**Background**
Shops that build steel frames weld stiffeners and cleats to H-beams by hand. The beams lie on the floor, come and go by crane, and are turned over between sides. The shops want a cantilever robotic welding workstation: a robot that travels alongside the beam and holds its torch out over it. About 200 stations a year are planned.

**Goals**
- Weld from above anywhere on beams up to 9 m long, 350 mm wide and 250 mm high, without shifting them.
- Travel at 7 m/min or more.
- Arm reach of at least 1.8 m to the wrist centre; its first three axes turn at 180°/s or more.
- Carry 12 kg, with its centre 200 mm beyond the tool face.
- Bring the wire back to a taught point within ±0.5 mm.
- Find the seam before welding it.
- Weld MIG/MAG at 500 A, 60 % duty.

**Constraints**
- One long side and the space above the beam stay open for the crane. A lane of 0.6 m stays clear between machine and beam.
- The bay is 15 m long. Nothing fixed stands higher than 3.3 m.
- No piece longer than 7 m on the lorry, and no lift over 2 t on site.
- The floor is uneven concrete. Spatter and grinding dust are constant.
- Supply: three phases, 400 V, 41 kW in all, from a 63 A outlet.
- Tool face to ISO 9409-1-50-4-M6. Wire of 1.2 mm on 300 mm spools.
- Robot safety to ISO 10218: two-channel stops, and no more than 250 mm/s with a person inside.

The designer's answer:

**Getting over the beam**

The stiffeners sit between the flanges, so the torch has to come down from above. An arm standing beside the beam would have to reach over the near flange and back under itself. A gantry would do it, but its second rail would close the side that the crane needs. I keep everything on one side: a floor track, a carriage, a column, and a boom with the arm hanging under its tip.

I set the arm's first axis 2,230 mm from the track's middle and the beam's centreline at 1,680, so the arm looks down on both flanges. The mounting face is about 2,370 mm up and J2 lies 450 below it, at 1,920. With the torch pointing down, the wrist works some 0.6 m above the weld, so 1.2 m below J2. Links of 700 and 1,140 mm (1,122 along, 200 across) give 1,840 mm from J2, which leaves √(1.84² − 1.2²) = 1.4 m sideways. That covers the beam with room to spare, so the boom needs no slide or lift. With the 170 mm shoulder the reach is 2,010 mm.

**What the overhang does to the frame**

Boom and arm try to tip the carriage over the near rail. I take the arm and tool as 325 kg, centred half a metre beyond J1, and the boom as 0.6 t centred 0.42 m outside the rail. That is about 9.4 kN m. Ignoring all counterweight, the far rail is pulled up by 9.4 / 1.1 = 8.5 kN, most of it at the block beside the column. Wheels could lift. Size 45 profile rails with flanged blocks hold both ways and are rated at 77.6 kN each.

The boom is a welded box of 10 mm plate, 450 x 450 x 3,000. Bending stress is only about 5 MPa, so stiffness decides. When the arm works along the track, J2's 3,060 N m peak twists the boom. The closed box has a torsion constant of about 8 x 10⁸ mm⁴, hence 0.09 mrad, or 0.2 mm two metres below. The same plates as an I-section would have several hundred times less. The column is also a box, flared at head and foot to take its bolts.

Under the rails, each beam is a welded I, 260 x 180, on feet 1,320 mm apart. If one beam takes 25 kN at mid-span, stress is 16 MPa and sag 0.09 mm. The screw feet take up the floor.

**Nine and a half metres of clean track**

A ball screw of this length would sag and whip, and a friction wheel would slip on dust. I use a module 3 rack with a 36-tooth pinion. At 133 mm/s the pinion turns at 23.5 rpm and the motor, through 40:1, at 940 of its 4,500 rpm. Moving some 2.2 t takes only about 0.6 kN, plus friction, for a half-second start, and the drive gives 6 kN. The motor is larger than the track needs, but it is the one I use on J1 and J2. The price is that the end posts must stand 12 kN: 12,000 x 65 mm on an 80 x 25 section is 94 MPa. The right-hand post stands 0.5 m nearer the middle than the left one, on a cross tie of its own. That shortens the stroke from 10 m to 9.5, which the bay asks for.

Flame-resistant bellows cover rails and rack. Shut, each is 270 x 3 + 16 = 826 mm long. Tapered boxes 600 mm long at the beams' ends take them, so the beams can stay at two 6 m sections. When the carriage touches its left-hand buffer, 852 mm remain, so the rubber may give 26 mm.

Cables enter at the middle of the track. The drag chain therefore needs only 5.6 m, and its upper run glides on bars where there is no lower run.

**The six joints**

J1 is vertical, so gravity asks no torque of it. With the arm stretched, its inertia is about 220 kg m², so 2,450 N m brings it to 203°/s in 0.3 s. Its 3 kW motor sits off the axis behind spur gears, 26:84, so that the cables pass through a hollow reducer.

J2 is worst with the arm level. Lower arm 60 kg at 0.35 m, elbow 40 kg at 0.75, wire feeder 5.5 kg at 0.4, forearm 25 kg at 1.4, wrist 8 kg at 1.9 and load 12 kg at 2.14 make about 1,270 N m. Motor and reducer give 14.3 x 121 x 0.85 = 1,470, and I rate the joint at 1,400. J3 needs about 440 of its 600 N m. These masses are estimates. At 203 and 210°/s the motors run at 4,100 and 4,240 rpm.

The load asks 12 x 9.81 x 0.3 = 35 N m of J5, and the wrist's own weight about 4 more; the joint is rated at 45.5. J4 sees the same at most, and has 88.5. The J4 bearing carries an estimated 230 N m at rest, and up to (25 x 0.5 + 8 x 0.95 + 12 x 1.22) x 9.81 = 340 with the load this far out, of 580 allowed. The controller's ramps must keep the moves' share within the rest. The motors for J5 and J6 sit at the fork's root and drive by belts, which leaves the wrist hollow for a 10 mm wire conduit.

**How it is made at 200 a year**

Frames are laser-cut or plasma-cut plate and sawn stock, welded; that volume pays for jigs, not for large castings. Welding pulls the beams, so each section is straightened, and its rail seats are ground in one holding and then tapped. The carriage pads are faced together after welding. The arm's links are sand-cast: ductile iron for base, turret and lower arm, aluminium A356 from the elbow outward, where weight costs torque. Castings get draft, even walls and cored rooms, and only seats, faces and holes are machined. The spur gears and track pinion are hobbed and case-hardened. Motors, reducers, rails, racks and welding equipment are bought.

**Wire, hoses and power**

The spool stands on the deck, too far from the torch for one feeder to pull. An assist drive on the column pushes the wire along the boom to the feeder behind the elbow. Motor cables run through J1, the lower arm and the forearm, with open bights between them. The welding lead, water and gas hang in loops outside, because they would not fit through J1 with the harness. They can snag, and need watching. A torn lead or hose could burn someone or start a fire, so before release the loops must be held clear, and tested over the whole range of all six joints. What draws them in, where it is fixed and how much slack it takes up, over J1's 330°, J2's 225° and J3's 220°, has still to be worked out.

The welder's 31 kVA and the robot's 10 draw 41,000 / (1.73 x 400) = 59 A, so a 63 A isolator serves only while the robot keeps to that share. A stop cuts arc and wire at once; half a second later it cuts the torque and sets the brakes.

**Putting it up**

On site the sections are dowelled and bolted, rails and racks fitted, and the blocks slid on. Then come carriage, bellows, column, boom and arm, each a separate lift, and last the equipment, the cables and the ramp over the work leads. The heaviest lift is a bare track section of about 0.9 t. For service, the pinion's mesh is reset by a jack screw, the wrist motors' plugs lie under a hatch, and a pump oils blocks and pinion.

**Check against the brief**

- 9 m beams: met; the stroke is 9.5 m and the section lies within reach. On the right J1 stops 0.46 m short of the beam's end, which the arm's 1.4 m covers. Torch access into tight corners is to be tested.
- Travel speed: met, 8 m/min.
- Reach: met, 2.01 m. Axis speeds: met, 203, 203 and 210°/s.
- 12 kg at 200 mm: to be tested. On estimated masses J2 to J5 hold it, but J2 has only 9 % and J5 14 % left for the hoses, which are not in the sums. Arm and hoses must be weighed and the sums redone before release.
- ±0.5 mm: to be tested. The J1 gears have 0.24 mm of backlash, which is 0.24 / 84 / 36.75 x 2,010 = 0.16 mm at full reach. Rack and pinion can add 0.24 mm along the track, less if the jack screw sets them closer. The deck under the column is softer than column or boom. Its give and the reducers' own play have still to be added.
- Seam finding: a line-laser sensor beside the torch; to be tested.
- 500 A: met by the ratings of source, torch and work clamp. The 60 % duty, with the heating of torch and leads, is to be tested.
- Open side and crane space: met with the carriage parked at its left end, where the boom clears a 9 m beam set at the track's middle. Lane: met, 0.75 m at the torch cleaner with the cabinet door shut and the arm folded. The work leads cross the lane on the floor. People could trip on them, so a rubber ramp, 700 mm long and 40 high, covers them as far as the track. Only the last 0.15 m beside the beam is open, where they come down from the clamp; that leaves 0.6 m to walk on even at the cleaner.
- Bay: met. Everything fixed is 13.2 m long and 2.93 m high over the lifting eyes. With a stroke of 10 m the torch, stretched outward at both ends of the track, would sweep 15.2 m, and a control fault could swing it at someone outside the bay. So the right-hand buffer stops the carriage 0.5 m sooner, and the track is set out 0.7 m to the right of the bay's middle, because the arm hangs left of the carriage's. With both buffers squeezed, the sweep is 10.1 − 0.5 + 2 x (2.01 + 0.61 for the torch) = 14.8 m, whatever the controller does. That leaves some 70 mm at each end of the bay.
- Transport and lifts: met, 6 m and about 0.9 t. The station weighs about 4.7 t in all.
- Floor and dirt: screw feet and covers are there; bellows life is to be tested.
- Supply: not shown. The 59 A allows the robot 10 kVA, but its amplifiers are rated at 12 and 3 kW, and the 24 V supply at 0.5. With the welder that makes 46.5 kVA, or 67 A. The controller must hold the amplifiers to 9.5 kVA while the arc burns; how is to be worked out. Tool face: met, four M6 on a 50 mm circle with a 31.5 mm pilot. Spool: met, 300 mm with 1.2 mm wire.
- Safety: missed, as long as the hose and lead loops can snag and tear, or a fault can overwind J4 to J6. The buffers and the track's place keep the torch inside the bay. Two channels and a 250 mm/s set-up mode are provided; to be tested. The fence and light curtain are not in the model; the buyer must be asked to provide them.

Two compromises remain. J4 to J6 have no hard stops and rely on absolute encoders and brakes. That stays open: a control fault could overwind them and tear the torch's hoses, so they need stops or a safety-rated limit. J6's belt drive passes J5, and left alone J6 would turn 1° for every 50° of J5, so the controller turns J6's motor through J5's angle too.

The model does not yet have the means to hold the hose and lead loops clear.

design.py (build123d, millimetres) builds the pieces and their assembly, and ends with product, the parts list, where each made piece names the folder of its shop programs. Its other words: bodies: what moves as one, the first standing still; joins: how the copies of a body hold; joints: a tree, each at 0 in the pose drawn; stops: copies that meet at the end of a range; couples: gears, screws, belts and cables; cables: drawn only; order: each copy with the way it comes from, and how far; show: about six seconds of the product at work; beside: lies by the product; slings: cloth or cord fast to two bodies; yearly: how many are made in a year; spec: the ratings, loads, sizes and flows of such a product; drives: what moves each axis; tools: tool points with their payload; tolerances: datums, sizes and fits that matter, by piece. Part 1 of 7:

FILE: design.py
"""Seven-axis cantilever welding workstation: a floor track, a carriage with column and boom, and an inverted six-axis arm."""

import functools
import math
from bisect import bisect
from itertools import accumulate
from typing import NamedTuple

from build123d import *


# ---------------------------------------------------------------- standard sizes
PITCH = {3: 0.5, 4: 0.7, 5: 0.8, 6: 1, 8: 1.25, 10: 1.5, 12: 1.75, 16: 2, 18: 1, 19: 1, 20: 2.5, 22: 1.5, 24: 3, 30: 1.5, 36: 1.5}
CLEARANCE = {3: 3.4, 4: 4.5, 5: 5.5, 6: 6.6, 8: 9, 10: 11, 12: 13.5, 16: 17.5, 24: 25}
CAP_HEAD = {3: (5.5, 2.5), 4: (7, 3), 5: (8.5, 4), 6: (10, 5), 8: (13, 6), 10: (16, 8), 12: (18, 10), 16: (24, 14)}  # ISO 4762: head, key
NUT = {5: (8, 4.7), 10: (16, 8.4), 12: (18, 10.8), 24: (36, 21.5)}  # ISO 4032: across flats, height
HEXAGON_HEAD_H = {10: 6.4}  # ISO 4017
LEAD_IN, PRESS, BEARING_FIT, SLIP, RUN = 0.5, 0.05, 0.004, 0.03, 0.05  # chamfer; two interferences (a thin bearing's: j6 shaft, K6 bore) and a play on the diameter; gap inside bought units
HEAVY_PRESS, OUTER_RING_FIT, LARGE_SLIP = 0.08, 0.02, 0.08  # u6 on the cable tube; N7 round a large bearing; f7 on the reducers' pilots over 100
DRAFT, STOCK, STOCK_SLOPE = 2, 3, 0.02  # castings: degrees; mm left for machining; the draft of faces that are machined
DOWEL_D, DOWEL_L, PILOT_L = 12, 30, 22
FACE_MILL_D = 63

# ---------------------------------------------------------------- track
SECTION_L, GAUGE, STROKE = 6000, 1100, (-5000, 4500)  # it ends sooner on the right, to keep the torch inside the bay
OVERRUN, SWITCH_LEAD = 25, 20  # the buffers lie so far past the working stroke, and the switches trip so far ahead of them
BEAM_W, BEAM_H, BEAM_Z, FLANGE_T, WEB_T, PLATE_T = 180, 260, 80, 10, 8, 10
BEAM_TOP, BEAM_L, WEB_H = BEAM_Z + BEAM_H, SECTION_L - 2 * PLATE_T, BEAM_H - 2 * FLANGE_T
FOOT_PITCH, FOOT_COUNT, FOOT_OUT, RIB_OFFSET = 1320, 5, 50, 105
FOOT_D, FOOT_L, COLLAR_D, COLLAR_H = 90, 125, 70, 36
ANCHOR_HOLE_D, ANCHOR_HOLE_AT = 22, (130, 50)  # beside each foot, for the site's M20 floor anchors
SPLICE_YS, SPLICE_ZS = (-55, 55), (40, 100, 160, 220)
SPLICE_DOWEL_D, SPLICE_DOWEL_L = 10, 20  # they bring the sections' seats back in line on site
TIE_W, TIE_H, TIE_WALL, TIE_TOP, JUNCTION_Y = 150, 100, 5, 200, 230
NOSE_L, NOSE_FLAT, NOSE_TIP_H, NOSE_T, NOSE_R = 600, 130, 90, 5, 6  # the tapered boxes that take the closed bellows
NOSE_SCREW_YS, NOSE_SCREW_ZS, NOSE_FLARE, NOSE_PLATE_T, NOSE_ROOT_T = (-60, 60), (-50, -25), 75, 3, 15
SEAT_STOCK = 0.5  # a welded section is straightened, set on its feet's places and ground in one holding, as it is too long for the mill
RAIL_SEAT_W, RAIL_SEAT_T, RACK_SEAT_W, RACK_SEAT_T = 45, 16 - SEAT_STOCK, 20, 12 - SEAT_STOCK
SEAT_GAP = 4  # between the seats of the two sections, so that only the end plates meet
DATUM_W, DATUM_H = 10, 20  # the strips that the master rail and the rack are pushed against, ground with the seats
RAIL_W, RAIL_H, RAIL_PITCH, RAIL_HOLES, RAIL_LENGTHS = 45, 38, 105, 38, 3  # size 45 profile rail
BLOCK_W, BLOCK_L, BLOCK_H, BLOCK_GAP, BLOCK_HOLES, BLOCK_SPAN = 120, 140, 60, 9.5, (80, 100), 560
RAIL_Z, RAIL_L = BEAM_TOP + RAIL_SEAT_T, RAIL_PITCH * RAIL_HOLES
RACK_MODULE, RACK_TEETH, RACK_W, RACK_LENGTHS, RACK_HOLES, RACK_HOLE_Y = 3, 212, 30, 6, 16, 15
RACK_L, RACK_Y, RACK_Z = RACK_TEETH * RACK_MODULE * math.pi, 454, BEAM_TOP + RACK_SEAT_T  # RACK_Y: the pitch line
RACK_BACK = RACK_Y + RACK_W - RACK_MODULE
BELLOWS_W, BELLOWS_H, BELLOWS_RACK_Z, BELLOWS_WALL, BELLOWS_FLAP, BELLOWS_CUFF = 208, 98, 46, 1, 25, 8
PLEATS, PLEAT_DEPTH = 270, 25  # each closes to 3 mm and opens to 41 of its 50
CLAMP_BAR, CLAMP_BAR_SCREW_YS = (200, 20, 4), (-70, 0, 70)  # inside each cuff
TROUGH_L, TROUGH_W, TROUGH_H, TROUGH_FOOT, TROUGH_T = 5850, 136, 110, 30, 4  # two angles that guide both runs of the chain; its cables leave between their feet
GLIDE_BAR = (5000, 20, 10)  # they carry the upper run where there is no lower one
CHAIN_W, CHAIN_H, CHAIN_LINK, CHAIN_WALL, CHAIN_SCREW_YS, ANCHOR_L, ANCHOR_SCREW_YS = 130, 50, 62, 7, (-45, 45), 50, (-25, 25)
CHAIN_BEND, CHAIN_SAG, CHAIN_RUNS = 30, 5, (38, 19, 10)  # degrees a link in the loop; the upper run's droop; links in the lower run, in each half of the droop, and in the level run
CHAIN_TUNNEL, RIB_SLOT = (170, 497), (140, 44)  # the loop runs in under the deck at the stroke's right end
BUFFER_D, BUFFER_L, BUFFER_Y, BUFFER_Z = 75, 50, -250, 265
POST_W, POST_T, POST_H, STRIKER_T, STRIKER_Z = 80, 25, 250, 50, 225  # under 100 MPa at the drive's 12 kN
VANE, SWITCH_BRACKET, SWITCH_NOSE, SWITCH_GAP = (65, 40, 10), (70, 40, 20), 24, 4  # the switch passes over its vane, so the buffer can give; its thread sets the gap
HOME_VANE_W = 40  # upright on the last tie but one, where the track axis finds its zero

# ---------------------------------------------------------------- carriage, column, boom
CARRIAGE_X, DECK_L, DECK_Y0, DECK_Y1, DECK_T, DECK_TOP = -750, 1440, -640, 700, 20, 540  # the deck is two plates
DECK_UNDER = DECK_TOP - DECK_T
GIRDER_W, GIRDER_H, GIRDER_WALL, ACCESS_D = 150, 80, 6, 22
PAD_L, PAD_T, PAD_STOCK, MASTER_PAD_W = 130, 25 - SEAT_STOCK, 5 + SEAT_STOCK, 140  # faced in one plane once the carriage is welded; the far side's keep a shoulder
SKIRT_Z, SKIRT_NOTCH_Y, SKIRT_NOTCH_Z = 410, 425, 445
DECK_RIB_H, DECK_RIB_XS, DECK_OPENING, DECK_OPENING_X = 100, (-620, -260, 0), (80, 160), -860
OIL_ENTRY_AT, OIL_ENTRY_D, OIL_LINE_PCD, OIL_LINE_Z, DECK_EARTH_AT, TRACK_EARTH_Y = (-180, 125), 30, 16, 407, (-700, -410), 390
GUARD_T, GUARD_L, GUARD_SCREW_Z, GUARD_SCREW_XS = 2, 1400, 464, (-450, 0, 450)
GUARD_LINE = [(1, 478), (1, 440), (36, 400), (36, 345)]  # out from the girder, height
BELLOWS_SCREW_Z, BELLOWS_SCREW_YS, BELLOWS_PLATE_TOP = 457, (-70, 70), 468
DRIVE_X, DRIVE_PLATE_L, DRIVE_PLATE_Y0, DRIVE_HOLE_D = -470, 250, 305, 150
SLIDE_W, SLIDE_T, SLIDE_SCREW_XS, SLIDE_SCREW_YS, SLIDE_HOLE_D = 150, 20, (-95, 95), (-55, 45), 18  # the gearbox's plate shifts 3 mm each way to set the mesh
JACK_LUG, JACK_Z, JACK_SCREW_L = (55, 40, 20), 402, 55  # its screw feeds that plate toward the rack, and bears the teeth's thrust
PINION_TEETH, PINION_W, PINION_BORE, KEY_W, KEY_OUT = 36, 34, 40, 12, 3.3  # DIN 6885 key 12 x 8
DRIVE_Y, PINION_Z = RACK_Y - RACK_MODULE * PINION_TEETH / 2, RACK_Z - 2
PLANET_D, PLANET_L, PLANET_PILOT, PLANET_PCD, PLANET_RATIO = 140, 190, 100, 120, 40
COLUMN_X, COLUMN_W, COLUMN_BACK, COLUMN_WAIST, COLUMN_FLARE = -1205, 450, 215, -270, -420
COLUMN_KINKS, COLUMN_SIDE_T, COLUMN_FLANGE_T, COLUMN_BEND_R, DIAPHRAGM_ZS = (1100, 1810), 12, 25, 14, (1160, 1450, 1750)
COLUMN_FLANGE_W, COLUMN_FLANGE_Y0, COLUMN_FLANGE_Y1, COLUMN_BOLT_EDGE, CABLE_WAY_D = 530, -485, 260, 19, 220
COLUMN_WINDOW, COLUMN_WINDOW_AT, OPENING_R, TRIM_T = (200, 110), (-40, 660), 20, 2
HAND_HOLE, HAND_HOLE_AT, HAND_COVER_LAP, HAND_COVER_T = (240, 180), (-130, 2170), 25, 3  # where the cables turn toward the duct
CABLE_SLOT_W, CABLE_SLOT_YS = 124, (-400, 60)  # the cables leave the column between its head and the boom
BOOM_Y0, BOOM_Y1, BOOM_W, BOOM_H, BOOM_Z, BOOM_WEB_IN = -2465, 535, 450, 450, 2390, 8
BOOM_L, BOOM_Y, BOOM_INSIDE = BOOM_Y1 - BOOM_Y0, (BOOM_Y0 + BOOM_Y1) / 2, BOOM_W - 2 * (BOOM_WEB_IN + PLATE_T)
COLUMN_Z0, COLUMN_Z1 = DECK_TOP + COLUMN_FLANGE_T, BOOM_Z - 2 * COLUMN_FLANGE_T
BOOM_DIAPHRAGM_YS, BOOM_VENT_D = (200, -400, -1000, -1600, -2100), 10
EYE_PAD_D, EYE_PAD_T, EYE_IN = 80, 20, 50
ARM_Y, ARM_PAD_W, ARM_PAD_T = -2230, 380, 20 - SEAT_STOCK
ARM_PAD_REAR = 225  # from J1: the pad is the lid of the base's connector box too
DUCT_Y0, DUCT_Y1, DUCT_W, DUCT_H, DUCT_LIP, DUCT_T, DUCT_SCREW_YS = -1960, -560, 200, 36, 28, 1.5, (-640, 0, 640)

# ---------------------------------------------------------------- arm: links and pose
SHOULDER_H, SHOULDER_X, LOWER_L, ELBOW_OFFSET, FOREARM_L, FLANGE_Z = 450, 170, 700, 200, 1122, 100
POSE = {"J1": -80, "J2": -2, "J3": 12, "J4": 0, "J5": 87, "J6": 45}
RANGES = {"J1": (-165, 165), "J2": (-145, 80), "J3": (-75, 145), "J4": (-170, 170), "J5": (-130, 130), "J6": (-200, 200)}


class Motor(NamedTuple):
    """An AC servo: flange face on z = 0, shaft along +z."""
    frame: float
    pilot: float
    pcd: float
    screw: int
    flange: float
    shaft: float
    shaft_l: float
    stator_l: float
    brake_l: float
    encoder_l: float
    rotor: float


class Reducer(NamedTuple):
    """A closed reducer with its own output bearing: flange from z = 0 up, output toward +z."""
    od: float
    flange: float
    pcd: float
    count: int
    screw: int
    body: float
    back: float
    front: float
    out_d: float
    out_z: float
    out_pcd: float
    out_count: int
    out_screw: int
    in_d: float
    in_z: float
    bore: float
    ratio: float


class Gear(NamedTuple):
    module: float
    teeth: int
    width: float
    bore: float
    hub_d: float = 0
    hub_l: float = 0


# Motors, reducers, gears and bearings: catalogue sizes
LARGE_MOTOR = Motor(130, 110, 145, 8, 12, 22, 45, 125, 38, 30, 72)
MEDIUM_MOTOR = Motor(110, 95, 130, 8, 10, 19, 40, 108, 32, 26, 58)
SMALL_MOTOR = Motor(60, 50, 70, 4, 6, 14, 24, 70, 22, 16, 30)
J1_REDUCER = Reducer(250, 20, 232, 12, 10, 210, 25, 34, 170, 52, 138, 12, 12, 100, -32, 66, 36.75)
J2_REDUCER = Reducer(221, 18, 202, 16, 10, 180, 46, 26, 150, 36, 116, 12, 12, 40, -62, 0, 121)
J3_REDUCER = Reducer(183, 15, 168, 12, 8, 150, 36, 24, 124, 33, 96, 10, 10, 34, -52, 0, 121)
J4_REDUCER = Reducer(144, 12, 132, 12, 5, 118, 38, 21, 112, 31, 100, 8, 6, 60, -46, 36, 50)
J5_REDUCER = Reducer(90, 6, 80, 8, 4, 70, 0, 28, 56, 34, 36, 6, 5, 14, -20, 0, 80)
J6_REDUCER = Reducer(80, 6, 71, 8, 4, 60, 24, 11, 54, 18, 42, 8, 4, 25, -46, 19, 50)
J1_GEAR, J1_PINION = Gear(2, 84, 18, 70), Gear(2, 26, 22, LARGE_MOTOR.shaft, 40, 14)
J4_GEAR, J4_PINION = Gear(1.5, 54, 10, 40, 58, 12), Gear(1.5, 30, 12, SMALL_MOTOR.shaft, 30, 12)
J1_GEAR_PCD, J4_TUBE_PCD, BACKLASH = 85, 51, 0.12  # teeth are hobbed and case-hardened but not ground, hence the backlash
J1_CENTRES, J4_CENTRES = (g.module * (g.teeth + p.teeth) / 2 for g, p in ((J1_GEAR, J1_PINION), (J4_GEAR, J4_PINION)))
BEARING_6808, BEARING_6802, SEAL, WRIST_SEAL = (40, 52, 7), (15, 24, 5), (60, 75, 8), (18, 24, 3)  # bore, outside, width
MOTOR_KEYS, KEY_PLAY, DIMPLE = {22: (8, 3), 19: (6, 2.5), 14: (5, 2)}, 0.3, (4.2, 1.2)  # DIN 6885 by shaft: width, height above it; the seat of a set screw
MITRE_MODULE, MITRE_TEETH, MITRE_FACE = 1.5, 28, 8
MITRE_WHEEL_HUB, J6_FLAT, J6_FLAT_Z = (32, 22), (8, 0.5), -35  # the wheel slips onto the J6 reducer's input, and its set screw bears on a flat
PULLEY_TEETH, BELT_PITCH, BELT_W, BELT_T, PULLEY_HUB, PULLEY_L, PULLEY_Y = 24, 5, 9, 2, 7, 19, 69
PULLEY_D = PULLEY_TEETH * BELT_PITCH / math.pi - 1.14  # HTD 5M, over the teeth

# Hard stops, so many degrees past the ranges of J1 to J3, and the zero marks of all six axes
STOP_D, STOP_L, STOP_STUD_L, STOP_OVERRUN, STOP_REACH, EAR_T = 32, 20, 18, 3, {"J1": 172, "J2": 150, "J3": 125}, 34
STOP_BLOCK, STOP_BLOCK_X, STOP_SEAT_YS = (46, 40, 20), -186, {"J2": -114, "J3": -87}
ZERO_MARK = (4, 2)  # a gauge's two points drop into the pair of them when its axis stands at zero
# Base: z from the mounting face
BASE_W, BASE_CORNER, BASE_FOOT_T, BASE_BOLTS, BASE_DOWELS = 340, 34, 22, 145, ((-105, -150), (105, 150))
BASE_R, BASE_TOP_R, BASE_TOP, BASE_WALL, BASE_DECK = 164, 152, 176, 20, (88, 132)
BASE_DRAIN_PCD, BASE_DRAIN_D, CABLE_TUBE_Z, CABLE_TUBE_BORE, HARNESS_PCD, HARNESS_DS = 236, 9, 102, 49, 26, (10, 10, 10, 6, 6, 6)
BASE_BOX_X, BASE_BOX_W, BASE_BOX_H, BASE_WINDOW_D, BASE_WINDOW_Z = -222, 180, 156, 104, 80
CONNECTOR_PLATE, CONNECTOR_SCREWS, CONNECTOR_AT, HANGER = (150, 130, 5), (64, 54), ((-24, -17), (24, -17)), (-62, 25)
# Turret
TURRET_Z, TURRET_RIM_R, TURRET_RIM_H, TURRET_R, TURRET_REAR, TURRET_WALL, NECK_WALL = 180, 178, 14, 158, 222, 14, 20
TURRET_ROOM, TURRET_DECK, J1_MOTOR_Z, J1_MOTOR_ANGLE, SEAL_Z = (208, 242), 266, 259, 155, 250
J1_GREASE_AT, J4_GREASE_AT = (-42, -74, 262), (-44, -50)  # over the spur gears
TURRET_CLIP_AT, TURRET_CLIP_TURN = (-125, -88, 261), 150  # parts the slack for J1 from that for J2
NECK_ROWS = [(250, 48, 146, -100, 100, 2.4, 0), (280, 48, 162, -104, 100, 2.5, 0), (325, 52, 212, -105, 80, 2.8, 0), (375, 58, 260, -102, 46, 3, 0), (420, 62, 278, -98, 22, 3.2, 0), (450, 64, 280, -96, 12, 3.2, 0)]
J2_BARREL_R, J2_BARREL_Y, J2_SEAT_Y, J2_MOTOR_Y, J2_MOTOR_WALL = 128, (-108, 20), -80, -10, 20
# Lower arm: x from J2 to J3
LOWER_PARTING, LOWER_WALL, LOWER_ROOM, LOWER_WINDOW_D, LOWER_WINDOW_XS = -120, 15, (150, 590), 44, (300, 450)
J2_HUB, J3_HUB = (124, -112, -178, 76, -142), (92, -82, -146, 62, -112)  # radius, inner and outer face, radius and floor of the screws' recess
HUB_RELIEF_D, HUB_RELIEF, HUB_BOSS_D = 60, 7, 44
LOWER_ROWS = [(40, -98, 98, 113, 162, 3, 120), (120, -84, 84, 113, 166, 3, 120), (200, -68, 68, 110, 170, 3, 120), (300, -60, 60, 94, 171, 2.8, 120), (430, -57, 57, 86, 166, 2.8, 120), (560, -60, 60, 85, 154, 2.8, 120), (660, -70, 70, 86, 142, 3, 120)]
LOWER_PAD, CLIP_SEATS, CLIP_D = (320, 150, 64, -178), ((190, -168), (320, -175), (450, -162)), 48  # x, length, width, top; x and y of each clip
CLIP_OUT, CLIP_H = 36, CLIP_D // 2 + 7  # the middle of its ring, from its screw
# Elbow: origin on J3, x along the forearm
J3_BARREL_R, J3_BARREL_Y, J3_SEAT_Y, J3_MOTOR_Y, J3_MOTOR_WALL = 103, (-78, 30), -53, 6, 20
ELBOW_REAR, ELBOW_NOSE, ELBOW_WALL, ELBOW_REAR_WALL, ELBOW_NOSE_WALL = -75, 205, 9, 15, 24
ELBOW_ROWS = [(-78, 58, 266, -60, 60, 4.5, 0), (-30, 30, 280, -68, 68, 4, 0), (30, 20, 286, -73, 73, 3.5, 0), (90, 38, 286, -74, 74, 3, 0), (135, 86, 282, -75, 75, 2.5, 0), (180, 125, 274, -75, 75, 2.2, 0), (213, 126, 274, -74, 74, 2.1, 0)]  # slimmed to go into the vise
ELBOW_CORE_SQUARER = 1.15  # the core is fuller in the corners than the skin, which keeps the wall even there
FIXTURE_HOLE_D, FIXTURE_HOLE_R, FIXTURE_HOLE_ANGLES = 8, 89, (180, 270, 0)  # the casting is bolted down through them while the J3 motor's face is milled
DRIVE_TUBE_BORE, BEARING_SUNK, SLEEVE, SLEEVE_PLATE, SLEEVE_SCREW_Y = 33, 1, (28, 1.5, 323), (90, 54, 3), 36  # the sleeve keeps the cables off the fast tube
FEEDER_SHELF_Z, FEEDER_BRACKET_T, FEEDER_BRACKET_W, FEEDER_SCREW_Z, FEEDER_X, FEEDER = 274, 8, 90, 242, -295, (170, 110, 165)
# Forearm: tube, then the fork, whose origin is the wrist centre
TUBE_X0, TUBE_AF, TUBE_NECK_D, TUBE_BORE, TUBE_FLANGE_T, TUBE_FLANGE_DS, TUBE_SPIGOT = 232, 88, 84, 66, 18, (138, 114), 74
TUBE_WALL, TUBE_INSIDE_R = 10, 4  # between the necks
FORK_L, FORK_Y, FORK_GAP, FORK_ROOT, FORK_H, FORK_R, FORK_WALL, FORK_REAR_WALL = 400, 62, 46, -170, 57, 52, 10, 22
HUMP_X, HUMP = -310, (170, 110, 84)  # length, width, top
HATCH, HATCH_COVER, HATCH_SCREWS, MOTOR_PLUG, MOTOR_PLUG_YS = 44, (100, 56, 2), (40, 20), (14, 40, 18), (-10, 10)  # over the plugs of J5 and J6: diameter, length, depth under the cover
WRIST_MOTOR_Z, BELT_CENTRES, MOTOR_WINDOW, MOTOR_PLATE, MOTOR_PLATE_SCREWS = 10, {"J5": 330, "J6": 240}, 64, (92, 66, 4), (39, 22)
COVER_H, COVER_WALL, COVER_SEAT, COVER_SCREWS = 33, 4.5, 26, [(x, way * z) for x, z in ((-388, 44), (-160, 45), (-62, 43)) for way in (-1, 1)]
# Wrist: z along J6
WRIST_R, WRIST_Y, WRIST_RING_R, WRIST_RING, WRIST_ROOM_D, WRIST_HOLE_D, WRIST_REAR_Z, WRIST_SLEEVE_BORE = 39, 36, 44, (44, 70), 48, 24, -34, 15
FLARE_SEAT, FLARE_MOUTH, FLARE_COLLAR = (36, 9), 31, (42, 2)  # the sleeve's funnel, which leads the wire conduit in at any angle of J5
TRUNNION_PILOT, TRUNNION_D, TRUNNION_T, TRUNNION_PCD, TRUNNION_IN = 47, 66, 5, 57, 30
TOOL_FLANGE_D, TOOL_PCD, TOOL_PILOT, TOOL_RECESS = 63, 50, 31.5, 7  # ISO 9409-1-50-4-M6
SHOCK_L, TORCH_BODY, TORCH_NECK_D, TORCH_STRAIGHT, TORCH_BEND, TORCH_BEND_R, TORCH_TIP = 70, (46, 70), 21, 290, 32, 50, 58
SENSOR, SENSOR_AT, SENSOR_PLATE_T, SHOCK_FLAT = (90, 40, 150), (78, 260), 6, 29  # centre: out from J6, along it
SENSOR_SOCKET, SENSOR_SOCKET_X = (16, 16), 65  # close to J6, where its hose has room at the ends of J5's range

# ---------------------------------------------------------------- equipment
CABINET, CABINET_AT, CABINET_T, CABINET_TRAY_T, CABINET_SKID = (600, 430, 490), (-345, -375), 2, 5, (30, 15)
CABINET_SCREWS, DOOR_EARTH_AT, STUD_FLANGE, DOOR_SWING = (260, 170), (-246, 430), 2, 155  # the door opens until it meets the torch cleaner
DOOR_FRAME_W, DOOR_FRAME_T, DOOR_GAP, GASKET_W, GASKET_T = 22, 4, 3, 16, 4.5  # the shut door squeezes its foam gasket by a third
DOOR_BAR, DOOR_STILE_X, DOOR_RAIL_ZS = 14, 225, (50, 438)  # they keep the door flat against that gasket
FILTER, FILTER_CUT_OUT, FILTER_DEPTHS, FAN_AT, EXIT_FILTER_AT = (204, 12), 177, (85, 18), (-70, 130), (-70, 365)  # air enters low on the right and leaves high on the left
CABINET_STOP_AT, PENDANT_AT = (-150, 420), (-80, 420)  # on the right wall, in reach from the work
CABLE_RING, CABLE_RING_AT = (48, 28), (-190, 290)  # bore, and how far its middle stands off the door
HINGE, HINGE_PIN, HINGE_OUT, HINGE_ZS = (10, 50), (6, 18), 5.5, (90, 400)
CAM_LOCK, CAM_L, CAM_GRIP, CAM_LOCK_AT = (19, 16), 35, 9.2, (257, 245)  # barrel and flats
CAM_W, CAM_T, CAM_RAMP = 18, 3, (6, 2)  # the ramps on its edges draw the door in against the gasket
ISOLATOR_AT, ISOLATOR_DEPTH, KEY_SWITCH_AT, GROMMET_AT = (-190, 400), 62, (20, 305), ((-120, 70), (-40, 70), (40, 70), (-40, 150))
ENTRY_HOLES = {"Supply entry": [(22, 12, 0), (9, -10, 12), (10, -13, 0), (7, -8, -13), (5, 2, 19)], "Arm entry": [(18, 10, 5), (18, -10, 5), (12, 0, -13)],
               "Deck entry": [(14, -8, 8), (5, -8, -12), (5, 0, -12), (6, 10, -8), (8, 10, 6), (5, 2, 18), (5, -18, -4)], "Welder entry": [(22, 0, 0)], "Console entry": [(9, -8, 0), (10, 8, 0)]}  # each cable's diameter and place
WALL_UNITS = {"Welder breaker": (-262, 130, 54, 90, 75), "Welder contactor": (-202, 130, 55, 85, 105), "Contactor": (-80, 130, 55, 85, 95), "Mains filter": (48, 130, 70, 120, 80),
              "Earth terminal": (111, 130, 44, 85, 45), "Safety controller": (161, 130, 45, 160, 115), "Arm amplifier": (-140, 345, 250, 190, 220), "Track amplifier": (50, 345, 80, 190, 190),
              "Motion controller": (145, 345, 60, 190, 160), "Power supply": (230, 345, 65, 190, 120)}  # x, z, width, height, depth
CONTACTOR_PITCH, RELAY_BOARD_AT, TRACK_BATTERY_AT, STANDOFF_H = 60, (238, 130), (-50, 46), 10
RELAY_BOARD, BATTERY_BOARD, BATTERY_BOARD_AT, BOARD_T, BOARD_EDGE = (140, 90), (64, 30), 22, 1.6, 4
RELAY_PLUGS = {"safety": (-38, -36), "controller": (22, -36), "supply": (53, -36), "arm brakes": (12, 35), "track brake": (50, 35)}
BATTERY_PLUGS, HOLDER_HOLES = 52, 16.95  # between the plugs, and between the holes of the 2/3 A cell's holder
WELDER, WELDER_AT, COOLER_H = (620, 260, 660), (-1150, 435), 230
SPOOL_AT, SPOOL_Z, SPOOL_STAND, PUMP_AT = (-640, 110), 190, (120, 90, 6), (-180, 250)
ASSIST, ASSIST_AT, ASSIST_WIRE = (110, 170, 100), (45, 1250), 60  # it draws the wire off the spool and pushes it to the feeder
CONDUIT_D, CONDUIT_Z, CONDUIT_OUT, CONDUIT_CLAMP_YS = 12, 2500, 30, (-500, -1100, -1700)  # along the boom's far web
CLEANER, CLEANER_TILT, CLEANER_AT, CLEANER_X, CLEANER_PLATE, CLEANER_T = (150, 190, 275), 33, (-515, 850), -1125, (230, 130), 6
AIR_UNIT_X, AIR_UNIT_Z, CLEANER_PLATE_Z = -1220, 690, 830
CONSOLE_AT, CONSOLE_W, CONSOLE_T, CONSOLE_BASE_T = (-1400, 1335), 370, 2, 6
CONSOLE_BACK = [(0, 6), (0, 480), (250, 570), (250, 825), (-65, 1165)]
CONSOLE_FRONT = [(400, 6), (400, 815), (20, 1220), (-62, 1168)]
CONSOLE_TRAY, SCREEN = (45, 680, 790), (340, 290, 50)  # the tray's front, underside and top
CONSOLE_CREST_H, CONSOLE_DOOR, CONSOLE_DOOR_LAP = 55, (340, 440), 22
WORK_AT, WORK, WORK_STIFFENERS = (-740, -1680), (5200, 340, 235), 11
WORK_CLAMP, WORK_CLAMP_AT = (70, 45), (-170, 60)  # on the back of the work, in line with the ramp
CABLE_RAMP, RAMP_CHANNEL, RAMP_Y = (700, 300, 40), (50, 25), -1010  # over the work leads, where they cross the lane

# ================================================================ modelling helpers
UP, DOWN = (Align.CENTER, Align.CENTER, Align.MIN), (Align.CENTER, Align.CENTER, Align.MAX)
X, Y, Z, FLIP = Vector(1, 0, 0), Vector(0, 1, 0), Vector(0, 0, 1), Rot(180, 0, 0)
SLOPE = math.tan(math.radians(DRAFT))


def on(point, normal=Z, x_dir=None):
    """A place on a face: z points out of it."""
    return Location(Plane(origin=point, z_dir=normal, x_dir=x_dir or (Y if abs(Vector(normal).X) > 0.99 else X)))


def grid(frame, xs, ys):
    return [frame * Pos(x, y) for x in xs for y in ys]


def corners(frame, x, y):
    return grid(frame, (-x, x), (-y, y))


def ring(frame, pcd, count, start=None):
    """Places on a bolt circle, half a step off the x axis unless a start is given."""
    return [frame * Rot(0, 0, (180 / count if start is None else start) + 360 * k / count) * Pos(pcd / 2, 0) for k in range(count)]


def spaced(count, pitch):
    return [(k - (count - 1) / 2) * pitch for k in range(count)]


def lifted(places, by):
    return [p * Pos(0, 0, by) for p in places]


def within(frame, places):
    return [frame * p for p in places]


def each(frames, places):
    return [frame * p for frame in frames for p in places]


class Cut(NamedTuple):
    """A machined feature at each of its places. hole, dimple, ream, tap (blind), thread (through), bore, seat (a bore with a lead-in) and window go down from the face;
    face, flat and back clear what stands above it. core: what is hollow already; keep: a spigot left standing; length: of a window or flat."""
    kind: str
    places: list
    d: float
    depth: float
    core: float = 0
    keep: float = 0
    length: float = 0


def clear(places, screw, depth):
    return Cut("hole", places, CLEARANCE[screw], depth)


def ledge(place, depth, length, width=FACE_MILL_D):
    """A flat that is milled on the +y side of the place, and leaves a shoulder along its x."""
    return Cut("flat", [place * Pos(0, width / 2)], width, depth, length=length + 20)


def machine(cuts):
    """Takes the features out of the part that is being built."""
    for c in cuts:
        if c.kind in ("face", "back", "flat", "window"):
            with BuildSketch() as shape:
                if c.length:
                    RectangleRounded(c.length, c.d, 6)
                else:
                    Circle(c.d / 2)
                if c.keep:
                    Circle(c.keep / 2, mode=Mode.SUBTRACT)
            tool = extrude(shape.sketch, amount=-c.depth if c.kind == "window" else c.depth, mode=Mode.PRIVATE)
            with Locations(*c.places):
                add(tool, mode=Mode.SUBTRACT)
            continue
        with Locations(*c.places):
            Cylinder(c.d / 2, c.depth, align=DOWN, mode=Mode.SUBTRACT)
            if c.kind == "tap":
                Cylinder((c.d - PITCH[c.d]) / 2, c.depth + 3 * PITCH[c.d], align=DOWN, mode=Mode.SUBTRACT)
            if c.kind == "dimple":
                with Locations((0, 0, -c.depth)):
                    Cone(0, c.d / 2, 0.3 * c.d, align=DOWN, mode=Mode.SUBTRACT)
            if c.kind == "seat":
                Cone(c.d / 2 - LEAD_IN, c.d / 2 + LEAD_IN, 2 * LEAD_IN, align=DOWN, mode=Mode.SUBTRACT)


def threads(cuts):
    """The tapped holes of a bought unit, as the product lists them."""
    return [{"male": False, "d": c.d, "pitch": PITCH[c.d], "from": list(p.position), "to": list((p * Pos(0, 0, -c.depth)).position)} for c in cuts if c.kind in ("tap", "thread") for p in c.places]


def block(x, y, z, mode=Mode.ADD):
    """A box between the limits given on each axis."""
    with Locations((min(x), min(y), min(z))):
        Box(abs(x[1] - x[0]), abs(y[1] - y[0]), abs(z[1] - z[0]), align=Align.MIN, mode=mode)


def disc(d, z0, z1, frame=Location(), mode=Mode.ADD):
    with Locations(frame * Pos(0, 0, min(z0, z1))):
        Cylinder(d / 2, abs(z1 - z0), align=UP, mode=mode)


def polygon(points, radius=0):
    """A sketch through the points. A point's third number, or else radius, rounds its corner."""
    turn = sum(a[0] * b[1] - a[1] * b[0] for a, b in zip(points, [*points[1:], points[0]]))
    with BuildSketch() as shape:
        Polygon(*[p[:2] for p in (points if turn > 0 else points[::-1])], align=None)
        for p in points:
            if r := (p[2] if len(p) > 2 else radius):
                fillet(shape.vertices().sort_by_distance((*p[:2], 0))[0], r)
    return shape.sketch


def rectangle(w, h, radius=0):
    return polygon([(-w / 2, -h / 2), (w / 2, -h / 2), (w / 2, h / 2), (-w / 2, h / 2)], radius)


def regular(apothem, sides):
    with BuildSketch() as shape:
        RegularPolygon(apothem, sides, major_radius=False)
    return shape.sketch


def spun(points):
    """A solid of revolution about z through (radius, z) points."""
    with BuildPart() as part:
        revolve(Plane.XZ * polygon(points), Axis.Z)
    return part.part


def turned(outside, inside=(), cuts=()):
    """A turned piece from its (diameter, z) lines, both with z rising."""
    inside = inside or [(0, outside[0][1]), (0, outside[-1][1])]
    with BuildPart() as part:
        add(spun([(d / 2, z) for d, z in [*outside, *inside[::-1]]]))
        machine(cuts)
    return part.part


def steps(z, *lengths, bore=False, lead=LEAD_IN):
    """The (diameter, z) line of (diameter, length) steps from z up, with a lead-in at both ends."""
    line, way = [], 1 if bore else -1
    for d, length in lengths:
        line += [(d, z), (d, z := z + length)]
    (d0, z0), (d1, z1) = line[0], line[-1]
    return [(d0 + 2 * way * lead, z0), (d0, z0 + lead), *line[1:-1], (d1, z1 - lead), (d1 + 2 * way * lead, z1)] if lead else line


def plate(outline, thickness, cuts=(), openings=()):
    """A flat piece on z = 0."""
    with BuildPart() as part:
        extrude(outline, amount=thickness, dir=Z)
        for opening in openings:
            extrude(opening, amount=thickness, dir=Z, mode=Mode.SUBTRACT)
        machine(cuts)
    return part.part


def round_opening(d, x=0, y=0):
    with BuildSketch() as shape:
        with Locations((x, y)):
            Circle(d / 2)
    return shape.sketch


def bar(section, length, cuts=()):
    """A length of stock along x, about its middle; the section lies in y and z."""
    with BuildPart() as part:
        extrude(Plane.YZ * section, amount=length / 2, both=True)
        machine(cuts)
    return part.part


def hollow(w, h, wall):
    with BuildSketch() as shape:
        RectangleRounded(w, h, 2 * wall)
        RectangleRounded(w - 2 * wall, h - 2 * wall, wall, mode=Mode.SUBTRACT)
    return shape.sketch


class Fold(NamedTuple):
    """A folded sheet: the middle of its thickness in x and z, and its width along y."""
    line: list
    thickness: float
    radius: float
    width: float


def beside(line, by):
    """The line moved to its left."""
    ways = [(Vector(b) - Vector(a)).normalized() for a, b in zip(line, line[1:])]
    lefts = [Vector(-w.Y, w.X) for w in [ways[0], *ways, ways[-1]]]
    return [tuple(Vector(p) + (a + b) * (by / (1 + a.dot(b))))[:2] for p, a, b in zip(line, lefts, lefts[1:])]


def folded(fold, cuts=(), openings=()):
    """openings: solids that are cut out of the blank."""
    line, t, r = fold.line, fold.thickness, fold.radius
    turns = [0, *(math.copysign(1, (Vector(b) - Vector(a)).cross(Vector(c) - Vector(b)).Z) for a, b, c in zip(line, line[1:], line[2:])), 0]
    left, right = ([(*p, abs(turn) * (r + t * (turn != side))) for p, turn in zip(beside(line, side * t / 2), turns)] for side in (1, -1))
    with BuildPart() as part:
        extrude(Plane.XZ * polygon(right + left[::-1]), amount=fold.width / 2, both=True)
        if openings:
            add(list(openings), mode=Mode.SUBTRACT)
        machine(cuts)
    return part.part


def punch(places, shape, depth):
    """Solids that go through a sheet at each place."""
    with BuildPart() as tool:
        extrude(shape, amount=depth, both=True)
    return [p * tool.part for p in places]


def involute(module, teeth, radius, backlash):
    """Half a tooth's angle at that radius, for a 20 degree pressure angle."""
    pitch, angle = module * teeth / 2, math.radians(20)
    at = math.acos(min(1, pitch * math.cos(angle) / radius))
    return math.pi / (2 * teeth) - backlash / (2 * pitch) + math.tan(angle) - angle - math.tan(at) + at


def toothed(flank, teeth):
    """A wheel's outline from one flank's (radius, half angle) points, root first; a tooth lies on +x."""
    polar = lambda r, a: (r * math.cos(a), r * math.sin(a))
    (root, root_half), (tip, tip_half), step = flank[0], flank[-1], 2 * math.pi / teeth
    with BuildSketch() as shape:
        with BuildLine():
            for a in (k * step for k in range(teeth)):
                Spline(*[polar(r, a - half) for r, half in flank])
                ThreePointArc(polar(tip, a - tip_half), polar(tip, a), polar(tip, a + tip_half))
                Spline(*[polar(r, a + half) for r, half in flank[::-1]])
                ThreePointArc(polar(root, a + root_half), polar(root, a + step / 2), polar(root, a + step - root_half))
        make_face()
    return shape.sketch


def gear_blank(g):
    """Outside and inside lines: teeth from z = 0, the hub above them."""
    hub = [(g.hub_d + 2, g.width), (g.hub_d, g.width + 1), (g.hub_d, g.width + g.hub_l)] if g.hub_l else []
    return steps(0, (g.module * (g.teeth + 2), g.width), lead=0) + hub, steps(0, (g.bore, g.width + g.hub_l), bore=True)


def spur_gear(g, cuts=()):
    radii = [g.module * (g.teeth / 2 + h) for h in (-1.25, -0.8, -0.35, 0.1, 0.55, 1)]
    with BuildPart() as part:
        extrude(toothed([(r, involute(g.module, g.teeth, r, BACKLASH)) for r in radii], g.teeth), amount=g.width)
        if g.hub_l:
            add(turned(gear_blank(g)[0][2:]))
        add(turned(gear_blank(g)[1]), mode=Mode.SUBTRACT)
        machine(cuts)
    return part.part


def section(x, y0, y1, z0, z1, n, mid):
    """The outline across x: y0 to y1 wide at height mid, z0 to z1 high. n: 2 an ellipse, 6 nearly square. Both halves lean in from mid by the draft."""
    y, half, edges = (y0 + y1) / 2, (y1 - y0) / 2, []
    for high in (z1 - mid, z0 - mid):
        lean = min(SLOPE * abs(high), 0.6 * half)
        turns = [k * math.pi / 400 for k in range(401)]
        rise = [abs(math.sin(t)) ** (2 / n) if 0 < k < 400 else 0 for k, t in enumerate(turns)]
        fine = [Vector(x, y + (half - lean * r) * math.copysign(abs(math.cos(t)) ** (2 / n), math.cos(t)), mid + high * r) for t, r in zip(turns, rise)]
        run = [0, *accumulate((b - a).length for a, b in zip(fine, fine[1:]))]
        spots = [(bisect(run, s := run[-1] * k / 12) - 1, s) for k in range(1, 12)]
        points = [fine[0], *(fine[i] + (fine[i + 1] - fine[i]) * ((s - run[i]) / (run[i + 1] - run[i])) for i, s in spots), fine[-1]]
        ways = [Vector(0, -lean, way * high).normalized() * (run[-1] / 12) for way in (1, -1)]
        edges.append(Edge.make_spline(points, ways, parameters=list(range(13)), scale=False))
    return Wire(edges)


def row_at(rows, x):
    """The row at x, on curves that pass through the given rows and never overshoot them."""
    rates = [[(v - u) / (b[0] - a[0]) for u, v in zip(a, b)] for a, b in zip(rows, rows[1:])]
    slopes = [rates[0], *([2 * p * q / (p + q) if p * q > 0 else 0 for p, q in zip(a, b)] for a, b in zip(rates, rates[1:])), rates[-1]]
    k = min(max(bisect([r[0] for r in rows], x) - 1, 0), len(rows) - 2)
    h = rows[k + 1][0] - rows[k][0]
    t = (x - rows[k][0]) / h
    return [(1 + 2 * t) * (1 - t) ** 2 * a + t * (1 - t) ** 2 * h * p + t * t * (3 - 2 * t) * b + t * t * (t - 1) * h * q for a, b, p, q in zip(rows[k], rows[k + 1], slopes[k], slopes[k + 1])]


def sculpted(rows, at, wall=0, span=None, count=14):
    """A smooth solid along x of the plane at, through rows (x, y0, y1, z0, z1, n, mid); with wall, the room inside it over span."""
    x0, x1 = span or (rows[0][0], rows[-1][0])
    wires = []
    for x in (x0 + (x1 - x0) * k / (count - 1) for k in range(count)):
        row, ahead = row_at(rows, x), row_at(rows, x + 1)
        sizes = [row[i] + wall * math.hypot(1, ahead[i] - row[i]) * (1 if i % 2 else -1) for i in range(1, 5)]
        mid = (sizes[2] + sizes[3]) / 2 if wall else row[6]
        wires.append(at * section(x, *sizes, row[5], mid))
    return Solid.make_loft(wires)


def barrel(radius, z0, z1, parting=0, edges=(6, 6)):
    """A round boss along z, with draft both ways from the parting and rounded edges."""
    return spun([(0, z0), (radius - SLOPE * (parting - z0), z0, edges[0]), (radius, parting), (radius - SLOPE * (z1 - parting), z1, edges[1]), (0, z1)])


def recess(radius, floor, mouth, corner=4):
    """A cast pocket along z that widens from its floor."""
    return spun([(0, floor), (radius, floor, corner), (radius + 2 * SLOPE * abs(mouth - floor), mouth), (0, mouth)])


def roof(z0, z1, reach, at=Plane.XY):
    """A slab along z of the plane at, from z0 to z1 at y = ±reach and thicker toward the parting y = 0: draft for flat faces."""
    rise = STOCK_SLOPE * reach
    with BuildPart() as part:
        extrude(Plane.YZ * polygon([(-reach, z0), (0, z0 - rise), (reach, z0), (reach, z1), (0, z1 + rise), (-reach, z1)]), amount=1000, both=True)
    return at * part.part


def tapered(outline, z0, z1, edge=0, angle=DRAFT):
    """A drafted block on the outline from z0 to z1, its far edge rounded."""
    with BuildPart() as part:
        extrude(Pos(0, 0, z0) * outline, amount=abs(z1 - z0), dir=Z * math.copysign(1, z1 - z0), taper=angle)
        if edge:
            fillet(part.faces().sort_by(Axis.Z)[-1 if z1 > z0 else 0].edges(), edge)
    return part.part


def core_print(mouth, length):
    """What a core stands on, below the open face of its room."""
    return extrude(mouth, amount=length, dir=-Z, mode=Mode.PRIVATE)


def casting(skin, cores, cuts):
    with BuildPart() as part:
        add(skin)
        for core in cores:
            add(core, mode=Mode.SUBTRACT)
        machine(cuts)
    return part.part


def box_points(x0, x1, y0, y1):
    return [(x0, y0), (x1, y0), (x1, y1), (x0, y1)]


# ================================================================ track
def flat_line(z, xs, ys, normal=Z):
    return [on((x, y, z), normal) for x in xs for y in ys]


FOOT_XS = spaced(FOOT_COUNT, FOOT_PITCH)
BOTTOM_FLANGE_CUTS = [clear(flat_line(FLANGE_T / 2, FOOT_XS, [-FOOT_OUT]), 24, FLANGE_T), Cut("hole", within(Pos(*ANCHOR_HOLE_AT), flat_line(FLANGE_T / 2, FOOT_XS, [0])), ANCHOR_HOLE_D, FLANGE_T)]
SPLICE_HOLES = grid(Pos(0, -BEAM_H / 2, PLATE_T), SPLICE_YS, SPLICE_ZS)
END_PLATE_CUTS = [clear(SPLICE_HOLES, 12, PLATE_T), Cut("ream", grid(Pos(0, 0, PLATE_T), SPLICE_YS, [0]), SPLICE_DOWEL_D, PLATE_T)]
NOSE_ROOT_CUTS = [Cut("thread", lifted(SPLICE_HOLES, NOSE_ROOT_T - PLATE_T), 12, NOSE_ROOT_T)]
RAIL_XS, RACK_XS = spaced(RAIL_HOLES, RAIL_PITCH), spaced(RACK_HOLES, RACK_L / RACK_HOLES)
RAIL_SEAT_L, RACK_SEAT_L, RACK_SEAT_Y = RAIL_LENGTHS * RAIL_L / 2 - SEAT_GAP, round(RACK_LENGTHS * RACK_L / 2) - SEAT_GAP, RACK_BACK - SEAT_STOCK - RACK_SEAT_W / 2
RAIL_SEAT_CUTS = [Cut("thread", flat_line(RAIL_SEAT_T, spaced(RAIL_HOLES * RAIL_LENGTHS // 2, RAIL_PITCH), [-SEAT_STOCK]), 12, RAIL_SEAT_T)]
RACK_SEAT_CUTS = [Cut("thread", flat_line(RACK_SEAT_T, spaced(RACK_HOLES * RACK_LENGTHS // 2, RACK_L / RACK_HOLES), [RACK_Y + RACK_HOLE_Y - RACK_SEAT_Y]), 8, RACK_SEAT_T)]
RACK_SCREWS, RACK_SINK, RAIL_SINK = flat_line(RACK_W, RACK_XS, [RACK_HOLE_Y]), 9, 17
RACK_CUTS = [clear(RACK_SCREWS, 8, RACK_W), Cut("sink", RACK_SCREWS, 14, RACK_SINK)]
TROUGH_GAP = TROUGH_W + 2 * (TROUGH_T - TROUGH_FOOT)
ANCHOR_PLATE_CUTS = [clear(flat_line(0, [0], ANCHOR_SCREW_YS, -Z), 6, TROUGH_T)]
POST_X, POST_Z = SECTION_L / 2 + FOOT_XS[-1] - (TIE_W + POST_T) / 2, TIE_TOP - TIE_H + POST_H / 2  # on the side of the last tie
POST_CUTS = [Cut("thread", [on((BUFFER_Z - POST_Z, 0, POST_T / 2))], 12, POST_T)]
STRIKER_L, STRIKER_REACH = DECK_UNDER - STRIKER_Z, POST_X - POST_T / 2 - BUFFER_L + STROKE[0] - OVERRUN
POST_FACES = [(end, x + end * (OVERRUN + STRIKER_REACH + BUFFER_L)) for end, x in zip((-1, 1), STROKE)]  # which end, and the x that its buffer is screwed to
VANE_Z = POST_Z + POST_H / 2
SWITCH_Z = VANE_Z + VANE[2] + SWITCH_GAP + SWITCH_NOSE
HOME_VANE_H = VANE_Z + VANE[2] - TIE_TOP
SWITCH_BRACKET_CUTS = [Cut("thread", [Pos(BUFFER_L - SWITCH_BRACKET[0] / 2, 0, SWITCH_BRACKET[2] / 2)], 18, SWITCH_BRACKET[2])]
COLLAR = steps(0, (COLLAR_D, COLLAR_H), lead=4), steps(0, (24, COLLAR_H), bore=True, lead=0)
NOSE_TIP = NOSE_L - NOSE_T / 2
NOSE_KEEL = Fold([(NOSE_ROOT_T, NOSE_T / 2 - BEAM_H), (NOSE_FLAT, NOSE_T / 2 - BEAM_H), (NOSE_TIP, NOSE_T / 2 - NOSE_TIP_H), (NOSE_TIP, -NOSE_T)], NOSE_T, NOSE_R, BEAM_W - 2 * NOSE_T)
NOSE_SCREWS = [on((NOSE_L, y, z), X) for y in NOSE_SCREW_YS for z in NOSE_SCREW_ZS]
NOSE_KEEL_CUTS = [Cut("thread", NOSE_SCREWS, 5, NOSE_T)]
CUFF_SCREW_Z = BELLOWS_H - BELLOWS_FLAP / 2
CLAMP_BAR_CUTS = [Cut("thread", flat_line(CLAMP_BAR[2] / 2, CLAMP_BAR_SCREW_YS, [0]), 5, CLAMP_BAR[2])]
NOSE_PLATE_CUTS = [clear(grid(Pos(0, 0, NOSE_PLATE_T), NOSE_SCREW_YS, NOSE_SCREW_ZS) + grid(Pos(0, 1, NOSE_PLATE_T), CLAMP_BAR_SCREW_YS, [CUFF_SCREW_Z]), 5, NOSE_PLATE_T)]
BELLOWS_LENGTHS = [SECTION_L + NOSE_L - DECK_L / 2 - NOSE_PLATE_T + way * CARRIAGE_X for way in (1, -1)]

BLOCK_CUTS = [Cut("thread", corners(Pos(0, 0, BLOCK_H), BLOCK_HOLES[0] / 2, BLOCK_HOLES[1] / 2), 12, 22)]
CHAIN_FLOOR = TIE_TOP + TROUGH_T
CHAIN_ANGLES = [0] * CHAIN_RUNS[0] + list(range(CHAIN_BEND, 180, CHAIN_BEND)) + [180 + CHAIN_SAG] * CHAIN_RUNS[1] + [180 - CHAIN_SAG] * CHAIN_RUNS[1] + [180] * CHAIN_RUNS[2]
CHAIN_PIVOTS = list(accumulate((X.rotate(Axis.Y, -angle) * CHAIN_LINK for angle in CHAIN_ANGLES), initial=Vector(0, 0, CHAIN_FLOOR + CHAIN_H / 2)))
LINKS, (CHAIN_MOVING_X, _, CHAIN_MOVING_Z) = [Pos(pivot) * Rot(0, -angle, 0) for pivot, angle in zip(CHAIN_PIVOTS, CHAIN_ANGLES)], CHAIN_PIVOTS[-1]
CHAIN_CUTS = [Cut("thread", flat_line(CHAIN_MOVING_Z + CHAIN_H / 2, [CHAIN_MOVING_X + CHAIN_LINK / 2], CHAIN_SCREW_YS), 6, CHAIN_WALL)]
LOWER_RUN_CUTS = [Cut("thread", flat_line(CHAIN_FLOOR, [CHAIN_LINK / 2], ANCHOR_SCREW_YS, -Z), 6, CHAIN_WALL)]
JUNCTION_SCREWS = flat_line(5, [0], (-110, 110))
SUPPLY_TIE_CUTS = [Cut("thread", within(Pos(JUNCTION_Y, 0, TIE_H / 2 - 5) * Rot(0, 0, -90), JUNCTION_SCREWS) + [Pos(TRACK_EARTH_Y, 0, TIE_H / 2)], 5, TIE_WALL)]


def make_bottom_flange():
    return bar(rectangle(BEAM_W, FLANGE_T), BEAM_L, BOTTOM_FLANGE_CUTS)


def make_top_flange():
    return bar(rectangle(BEAM_W, FLANGE_T), BEAM_L)


def make_beam_web():
    return bar(rectangle(WEB_T, WEB_H), BEAM_L)


def make_beam_rib():
    """Its inner corners are snipped to clear the beam's fillet welds."""
    w, h, snip = (BEAM_W - WEB_T) / 2, WEB_H / 2, 10
    return plate(polygon([(snip, -h), (w, -h), (w, h), (snip, h), (0, h - snip), (0, snip - h)]), PLATE_T)


def make_beam_end_plate():
    return plate(rectangle(BEAM_W, BEAM_H), PLATE_T, END_PLATE_CUTS)


def make_cross_tie(cuts=()):
    return bar(hollow(TIE_W, TIE_H, TIE_WALL), GAUGE - WEB_T, cuts)


def make_supply_tie():
    """The ties that carry the junction box and the guard box."""
    return make_cross_tie(SUPPLY_TIE_CUTS)


def seat_bar(w, h, length, cuts=()):
    """A flat that lies on z = 0."""
    return bar(Pos(0, h / 2) * rectangle(w, h), length, cuts)


def make_rail_seat():
    return seat_bar(RAIL_SEAT_W, RAIL_SEAT_T, RAIL_SEAT_L, RAIL_SEAT_CUTS)


def make_rack_seat():
    return seat_bar(RACK_SEAT_W, RACK_SEAT_T, RACK_SEAT_L, RACK_SEAT_CUTS)


def make_datum_strip():
    """Its ground face lies on y = 0; the step under it keeps the seat clear of the wheel."""
    back, step = SEAT_STOCK - DATUM_W, DATUM_H / 2
    return bar(polygon([(back, 0), (SEAT_STOCK, 0), (SEAT_STOCK, step), (0, step), (0, DATUM_H), (back, DATUM_H)]), RAIL_SEAT_L)


def make_chain_trough():
    """One side of the trough, its corner on the x axis."""
    w, t = TROUGH_FOOT, TROUGH_T
    return bar(polygon([(0, 0), (w, 0), (w, t), (t, t), (t, TROUGH_H), (0, TROUGH_H)]), TROUGH_L)


def make_glide_bar():
    return bar(rectangle(*GLIDE_BAR[1:]), GLIDE_BAR[0])


def make_anchor_plate():
    return plate(rectangle(ANCHOR_L, TROUGH_GAP), TROUGH_T, ANCHOR_PLATE_CUTS)


def make_buffer_post():
    return bar(rectangle(POST_W, POST_T), POST_H, POST_CUTS)


def make_switch_vane():
    return bar(rectangle(*VANE[1:]), VANE[0])


def make_home_vane():
    return bar(rectangle(HOME_VANE_W, VANE[2]), HOME_VANE_H)


def make_clamp_bar():
    return bar(rectangle(*CLAMP_BAR[1:]), CLAMP_BAR[0], CLAMP_BAR_CUTS)


def make_foot_collar():
    return turned(*COLLAR)


def make_levelling_foot():
    with BuildPart() as foot:
        add(spun([(0, 0), (FOOT_D / 2, 0), (FOOT_D / 2, 10), (20, 18), (17, 24), (12, 24), (12, FOOT_L), (0, FOOT_L)]))
        extrude(Pos(0, 0, 22) * regular(18, 6), amount=12)
    return foot.part


def make_nose_root():
    return plate(rectangle(BEAM_W, BEAM_H), NOSE_ROOT_T, NOSE_ROOT_CUTS)


def make_nose_cheek():
    return plate(polygon([(NOSE_ROOT_T, -BEAM_H), (NOSE_FLAT, -BEAM_H), (NOSE_L, -NOSE_TIP_H), (NOSE_L, 0), (NOSE_ROOT_T, 0)]), NOSE_T)


def make_nose_top():
    return plate(polygon(box_points(NOSE_ROOT_T, NOSE_L, *spaced(2, NOSE_KEEL.width))), NOSE_T)


def make_nose_keel():
    return folded(NOSE_KEEL, NOSE_KEEL_CUTS)


def make_nose_plate():
    w, top = BEAM_W / 2, BELLOWS_H + 2
    return plate(polygon([(-w, -NOSE_TIP_H), (w, -NOSE_TIP_H), (w, -20), (w + NOSE_FLARE, top - 25, 4), (w + 30, top, 4), (-w - 10, top, 4), (-w - 10, 0), (-w, -10)]), NOSE_PLATE_T, NOSE_PLATE_CUTS)


def rail_section(gap=0):
    w, h = RAIL_W / 2 + gap, RAIL_H + gap
    side = [(w, 0), (w, 10), (w - 6, 16), (w - 6, 22 - gap), (w, 28 - gap), (w, h - 4), (w - 4, h)]
    return polygon(side + [(-y, z) for y, z in side[::-1]])


def make_rail():
    tops = flat_line(RAIL_H, RAIL_XS, [0])
    return bar(rail_section(), RAIL_L, [Cut("hole", tops, 14, RAIL_H), Cut("sink", tops, 20, RAIL_SINK)])


def make_guide_block():
    with BuildPart() as body:
        block((-BLOCK_L / 2, BLOCK_L / 2), (-42, 42), (BLOCK_GAP, BLOCK_H - 2))  # with its end caps and scrapers
        block((-50, 50), (-BLOCK_W / 2, BLOCK_W / 2), (BLOCK_H - 22, BLOCK_H))
        extrude(Plane.YZ * rail_section(RUN), amount=BLOCK_L, both=True, mode=Mode.SUBTRACT)
        machine(BLOCK_CUTS)
    return body.part


def make_rack():
    """Pitch line on y = 0, teeth toward -y; both ends lie in the middle of a gap, so lengths butt."""
    m, pitch, lean = RACK_MODULE, RACK_MODULE * math.pi, math.tan(math.radians(20))
    root, tip = pitch / 4 - BACKLASH / 2 + 1.25 * m * lean, pitch / 4 - BACKLASH / 2 - m * lean
    teeth = [(x + dx, y) for x in spaced(RACK_TEETH, pitch) for dx, y in ((-root, 1.25 * m), (-tip, -m), (tip, -m), (root, 1.25 * m))]
    return plate(polygon([(-RACK_L / 2, 1.25 * m), *teeth, (RACK_L / 2, 1.25 * m), (RACK_L / 2, RACK_W - m), (-RACK_L / 2, RACK_W - m)]), RACK_W, RACK_CUTS)


def bellows(length, over_rack):
    """Pleated cloth over stiffeners, open below, with a cuff and a flap at each end; it lies along z from 0, with y up. On the far beam its inner side ends above the rack."""
    def arch(inset, t=BELLOWS_WALL):
        w, h, z = BELLOWS_W / 2 - inset, BELLOWS_H - inset, BELLOWS_RACK_Z * over_rack
        return [(-w, z), (t - w, z), (t - w, h - t), (w - t, h - t), (w - t, 0), (w, 0), (w, h), (-w, h)]
    pitch = (length - 2 * BELLOWS_CUFF) / PLEATS
    folds = [(BELLOWS_WALL, 0), *[(BELLOWS_CUFF + pitch * k / 2, PLEAT_DEPTH * (k % 2)) for k in range(2 * PLEATS + 1)], (length - BELLOWS_WALL, 0)]
    with BuildPart() as cover:
        add(Solid.make_loft([Wire.make_polygon([(x, y, z) for x, y in arch(inset)]) for z, inset in folds], ruled=True), clean=False)
        for z in (0, length - BELLOWS_WALL):
            holes = [round_opening(CLEARANCE[5], x, CUFF_SCREW_Z) for x in CLAMP_BAR_SCREW_YS]
            add(Pos(0, 0, z) * plate(polygon(arch(0, BELLOWS_FLAP)), BELLOWS_WALL, openings=holes), clean=False)
    return cover.part


@functools.cache
def whole_chain():
    """The lower run lies in the trough; the upper one droops between the loop and the carriage, and on a long span glides."""
    line = [(p.X, p.Z) for p, a, b in zip(CHAIN_PIVOTS, [None, *CHAIN_ANGLES], [*CHAIN_ANGLES, None]) if a != b]
    band = lambda h: Plane.XZ * polygon(beside(line, h / 2) + beside(line, -h / 2)[::-1])
    with BuildPart() as chain:
        extrude(band(CHAIN_H), amount=CHAIN_W / 2, both=True)
        extrude(band(CHAIN_H - 2 * CHAIN_WALL), amount=CHAIN_W / 2 - CHAIN_WALL, both=True, mode=Mode.SUBTRACT)
        with Locations(*LINKS[1:]):
            Box(CHAIN_LINK / 2, CHAIN_W - 3 * CHAIN_WALL, CHAIN_H + 20, mode=Mode.SUBTRACT)  # between the cross bars
        with Locations(*each(LINKS[1:], [on((0, y, 0), Y) for y in spaced(2, CHAIN_W)])):
            Cylinder(8, 6, mode=Mode.SUBTRACT)  # the links' pivots
        machine(CHAIN_CUTS + LOWER_RUN_CUTS)
    return chain.part


def make_drag_chain():
    return split(whole_chain(), Plane.XY.offset(CHAIN_FLOOR + CHAIN_H + RUN), Keep.TOP)


def make_chain_lower_run():
    return split(whole_chain(), Plane.XY.offset(CHAIN_FLOOR + CHAIN_H), Keep.BOTTOM)


def make_junction_box():
    with BuildPart() as box:
        block((-65, 65), (-95, 95), (0, 85))
        block((-30, 30), (-122, 122), (0, 5))
        fillet(box.edges().filter_by(Axis.Z), 8)
        machine([clear(JUNCTION_SCREWS, 5, 5)])
    return box.part


def make_end_buffer():
    return turned(steps(-POST_T, (12, POST_T), (BUFFER_D, BUFFER_L), lead=1))


# ================================================================ carriage
GIRDER_L, GIRDER_Z, PAD_Z = DECK_L - 2 * PLATE_T, DECK_UNDER - GIRDER_H, RAIL_Z + BLOCK_H
BLOCK_XS = spaced(3, BLOCK_SPAN)
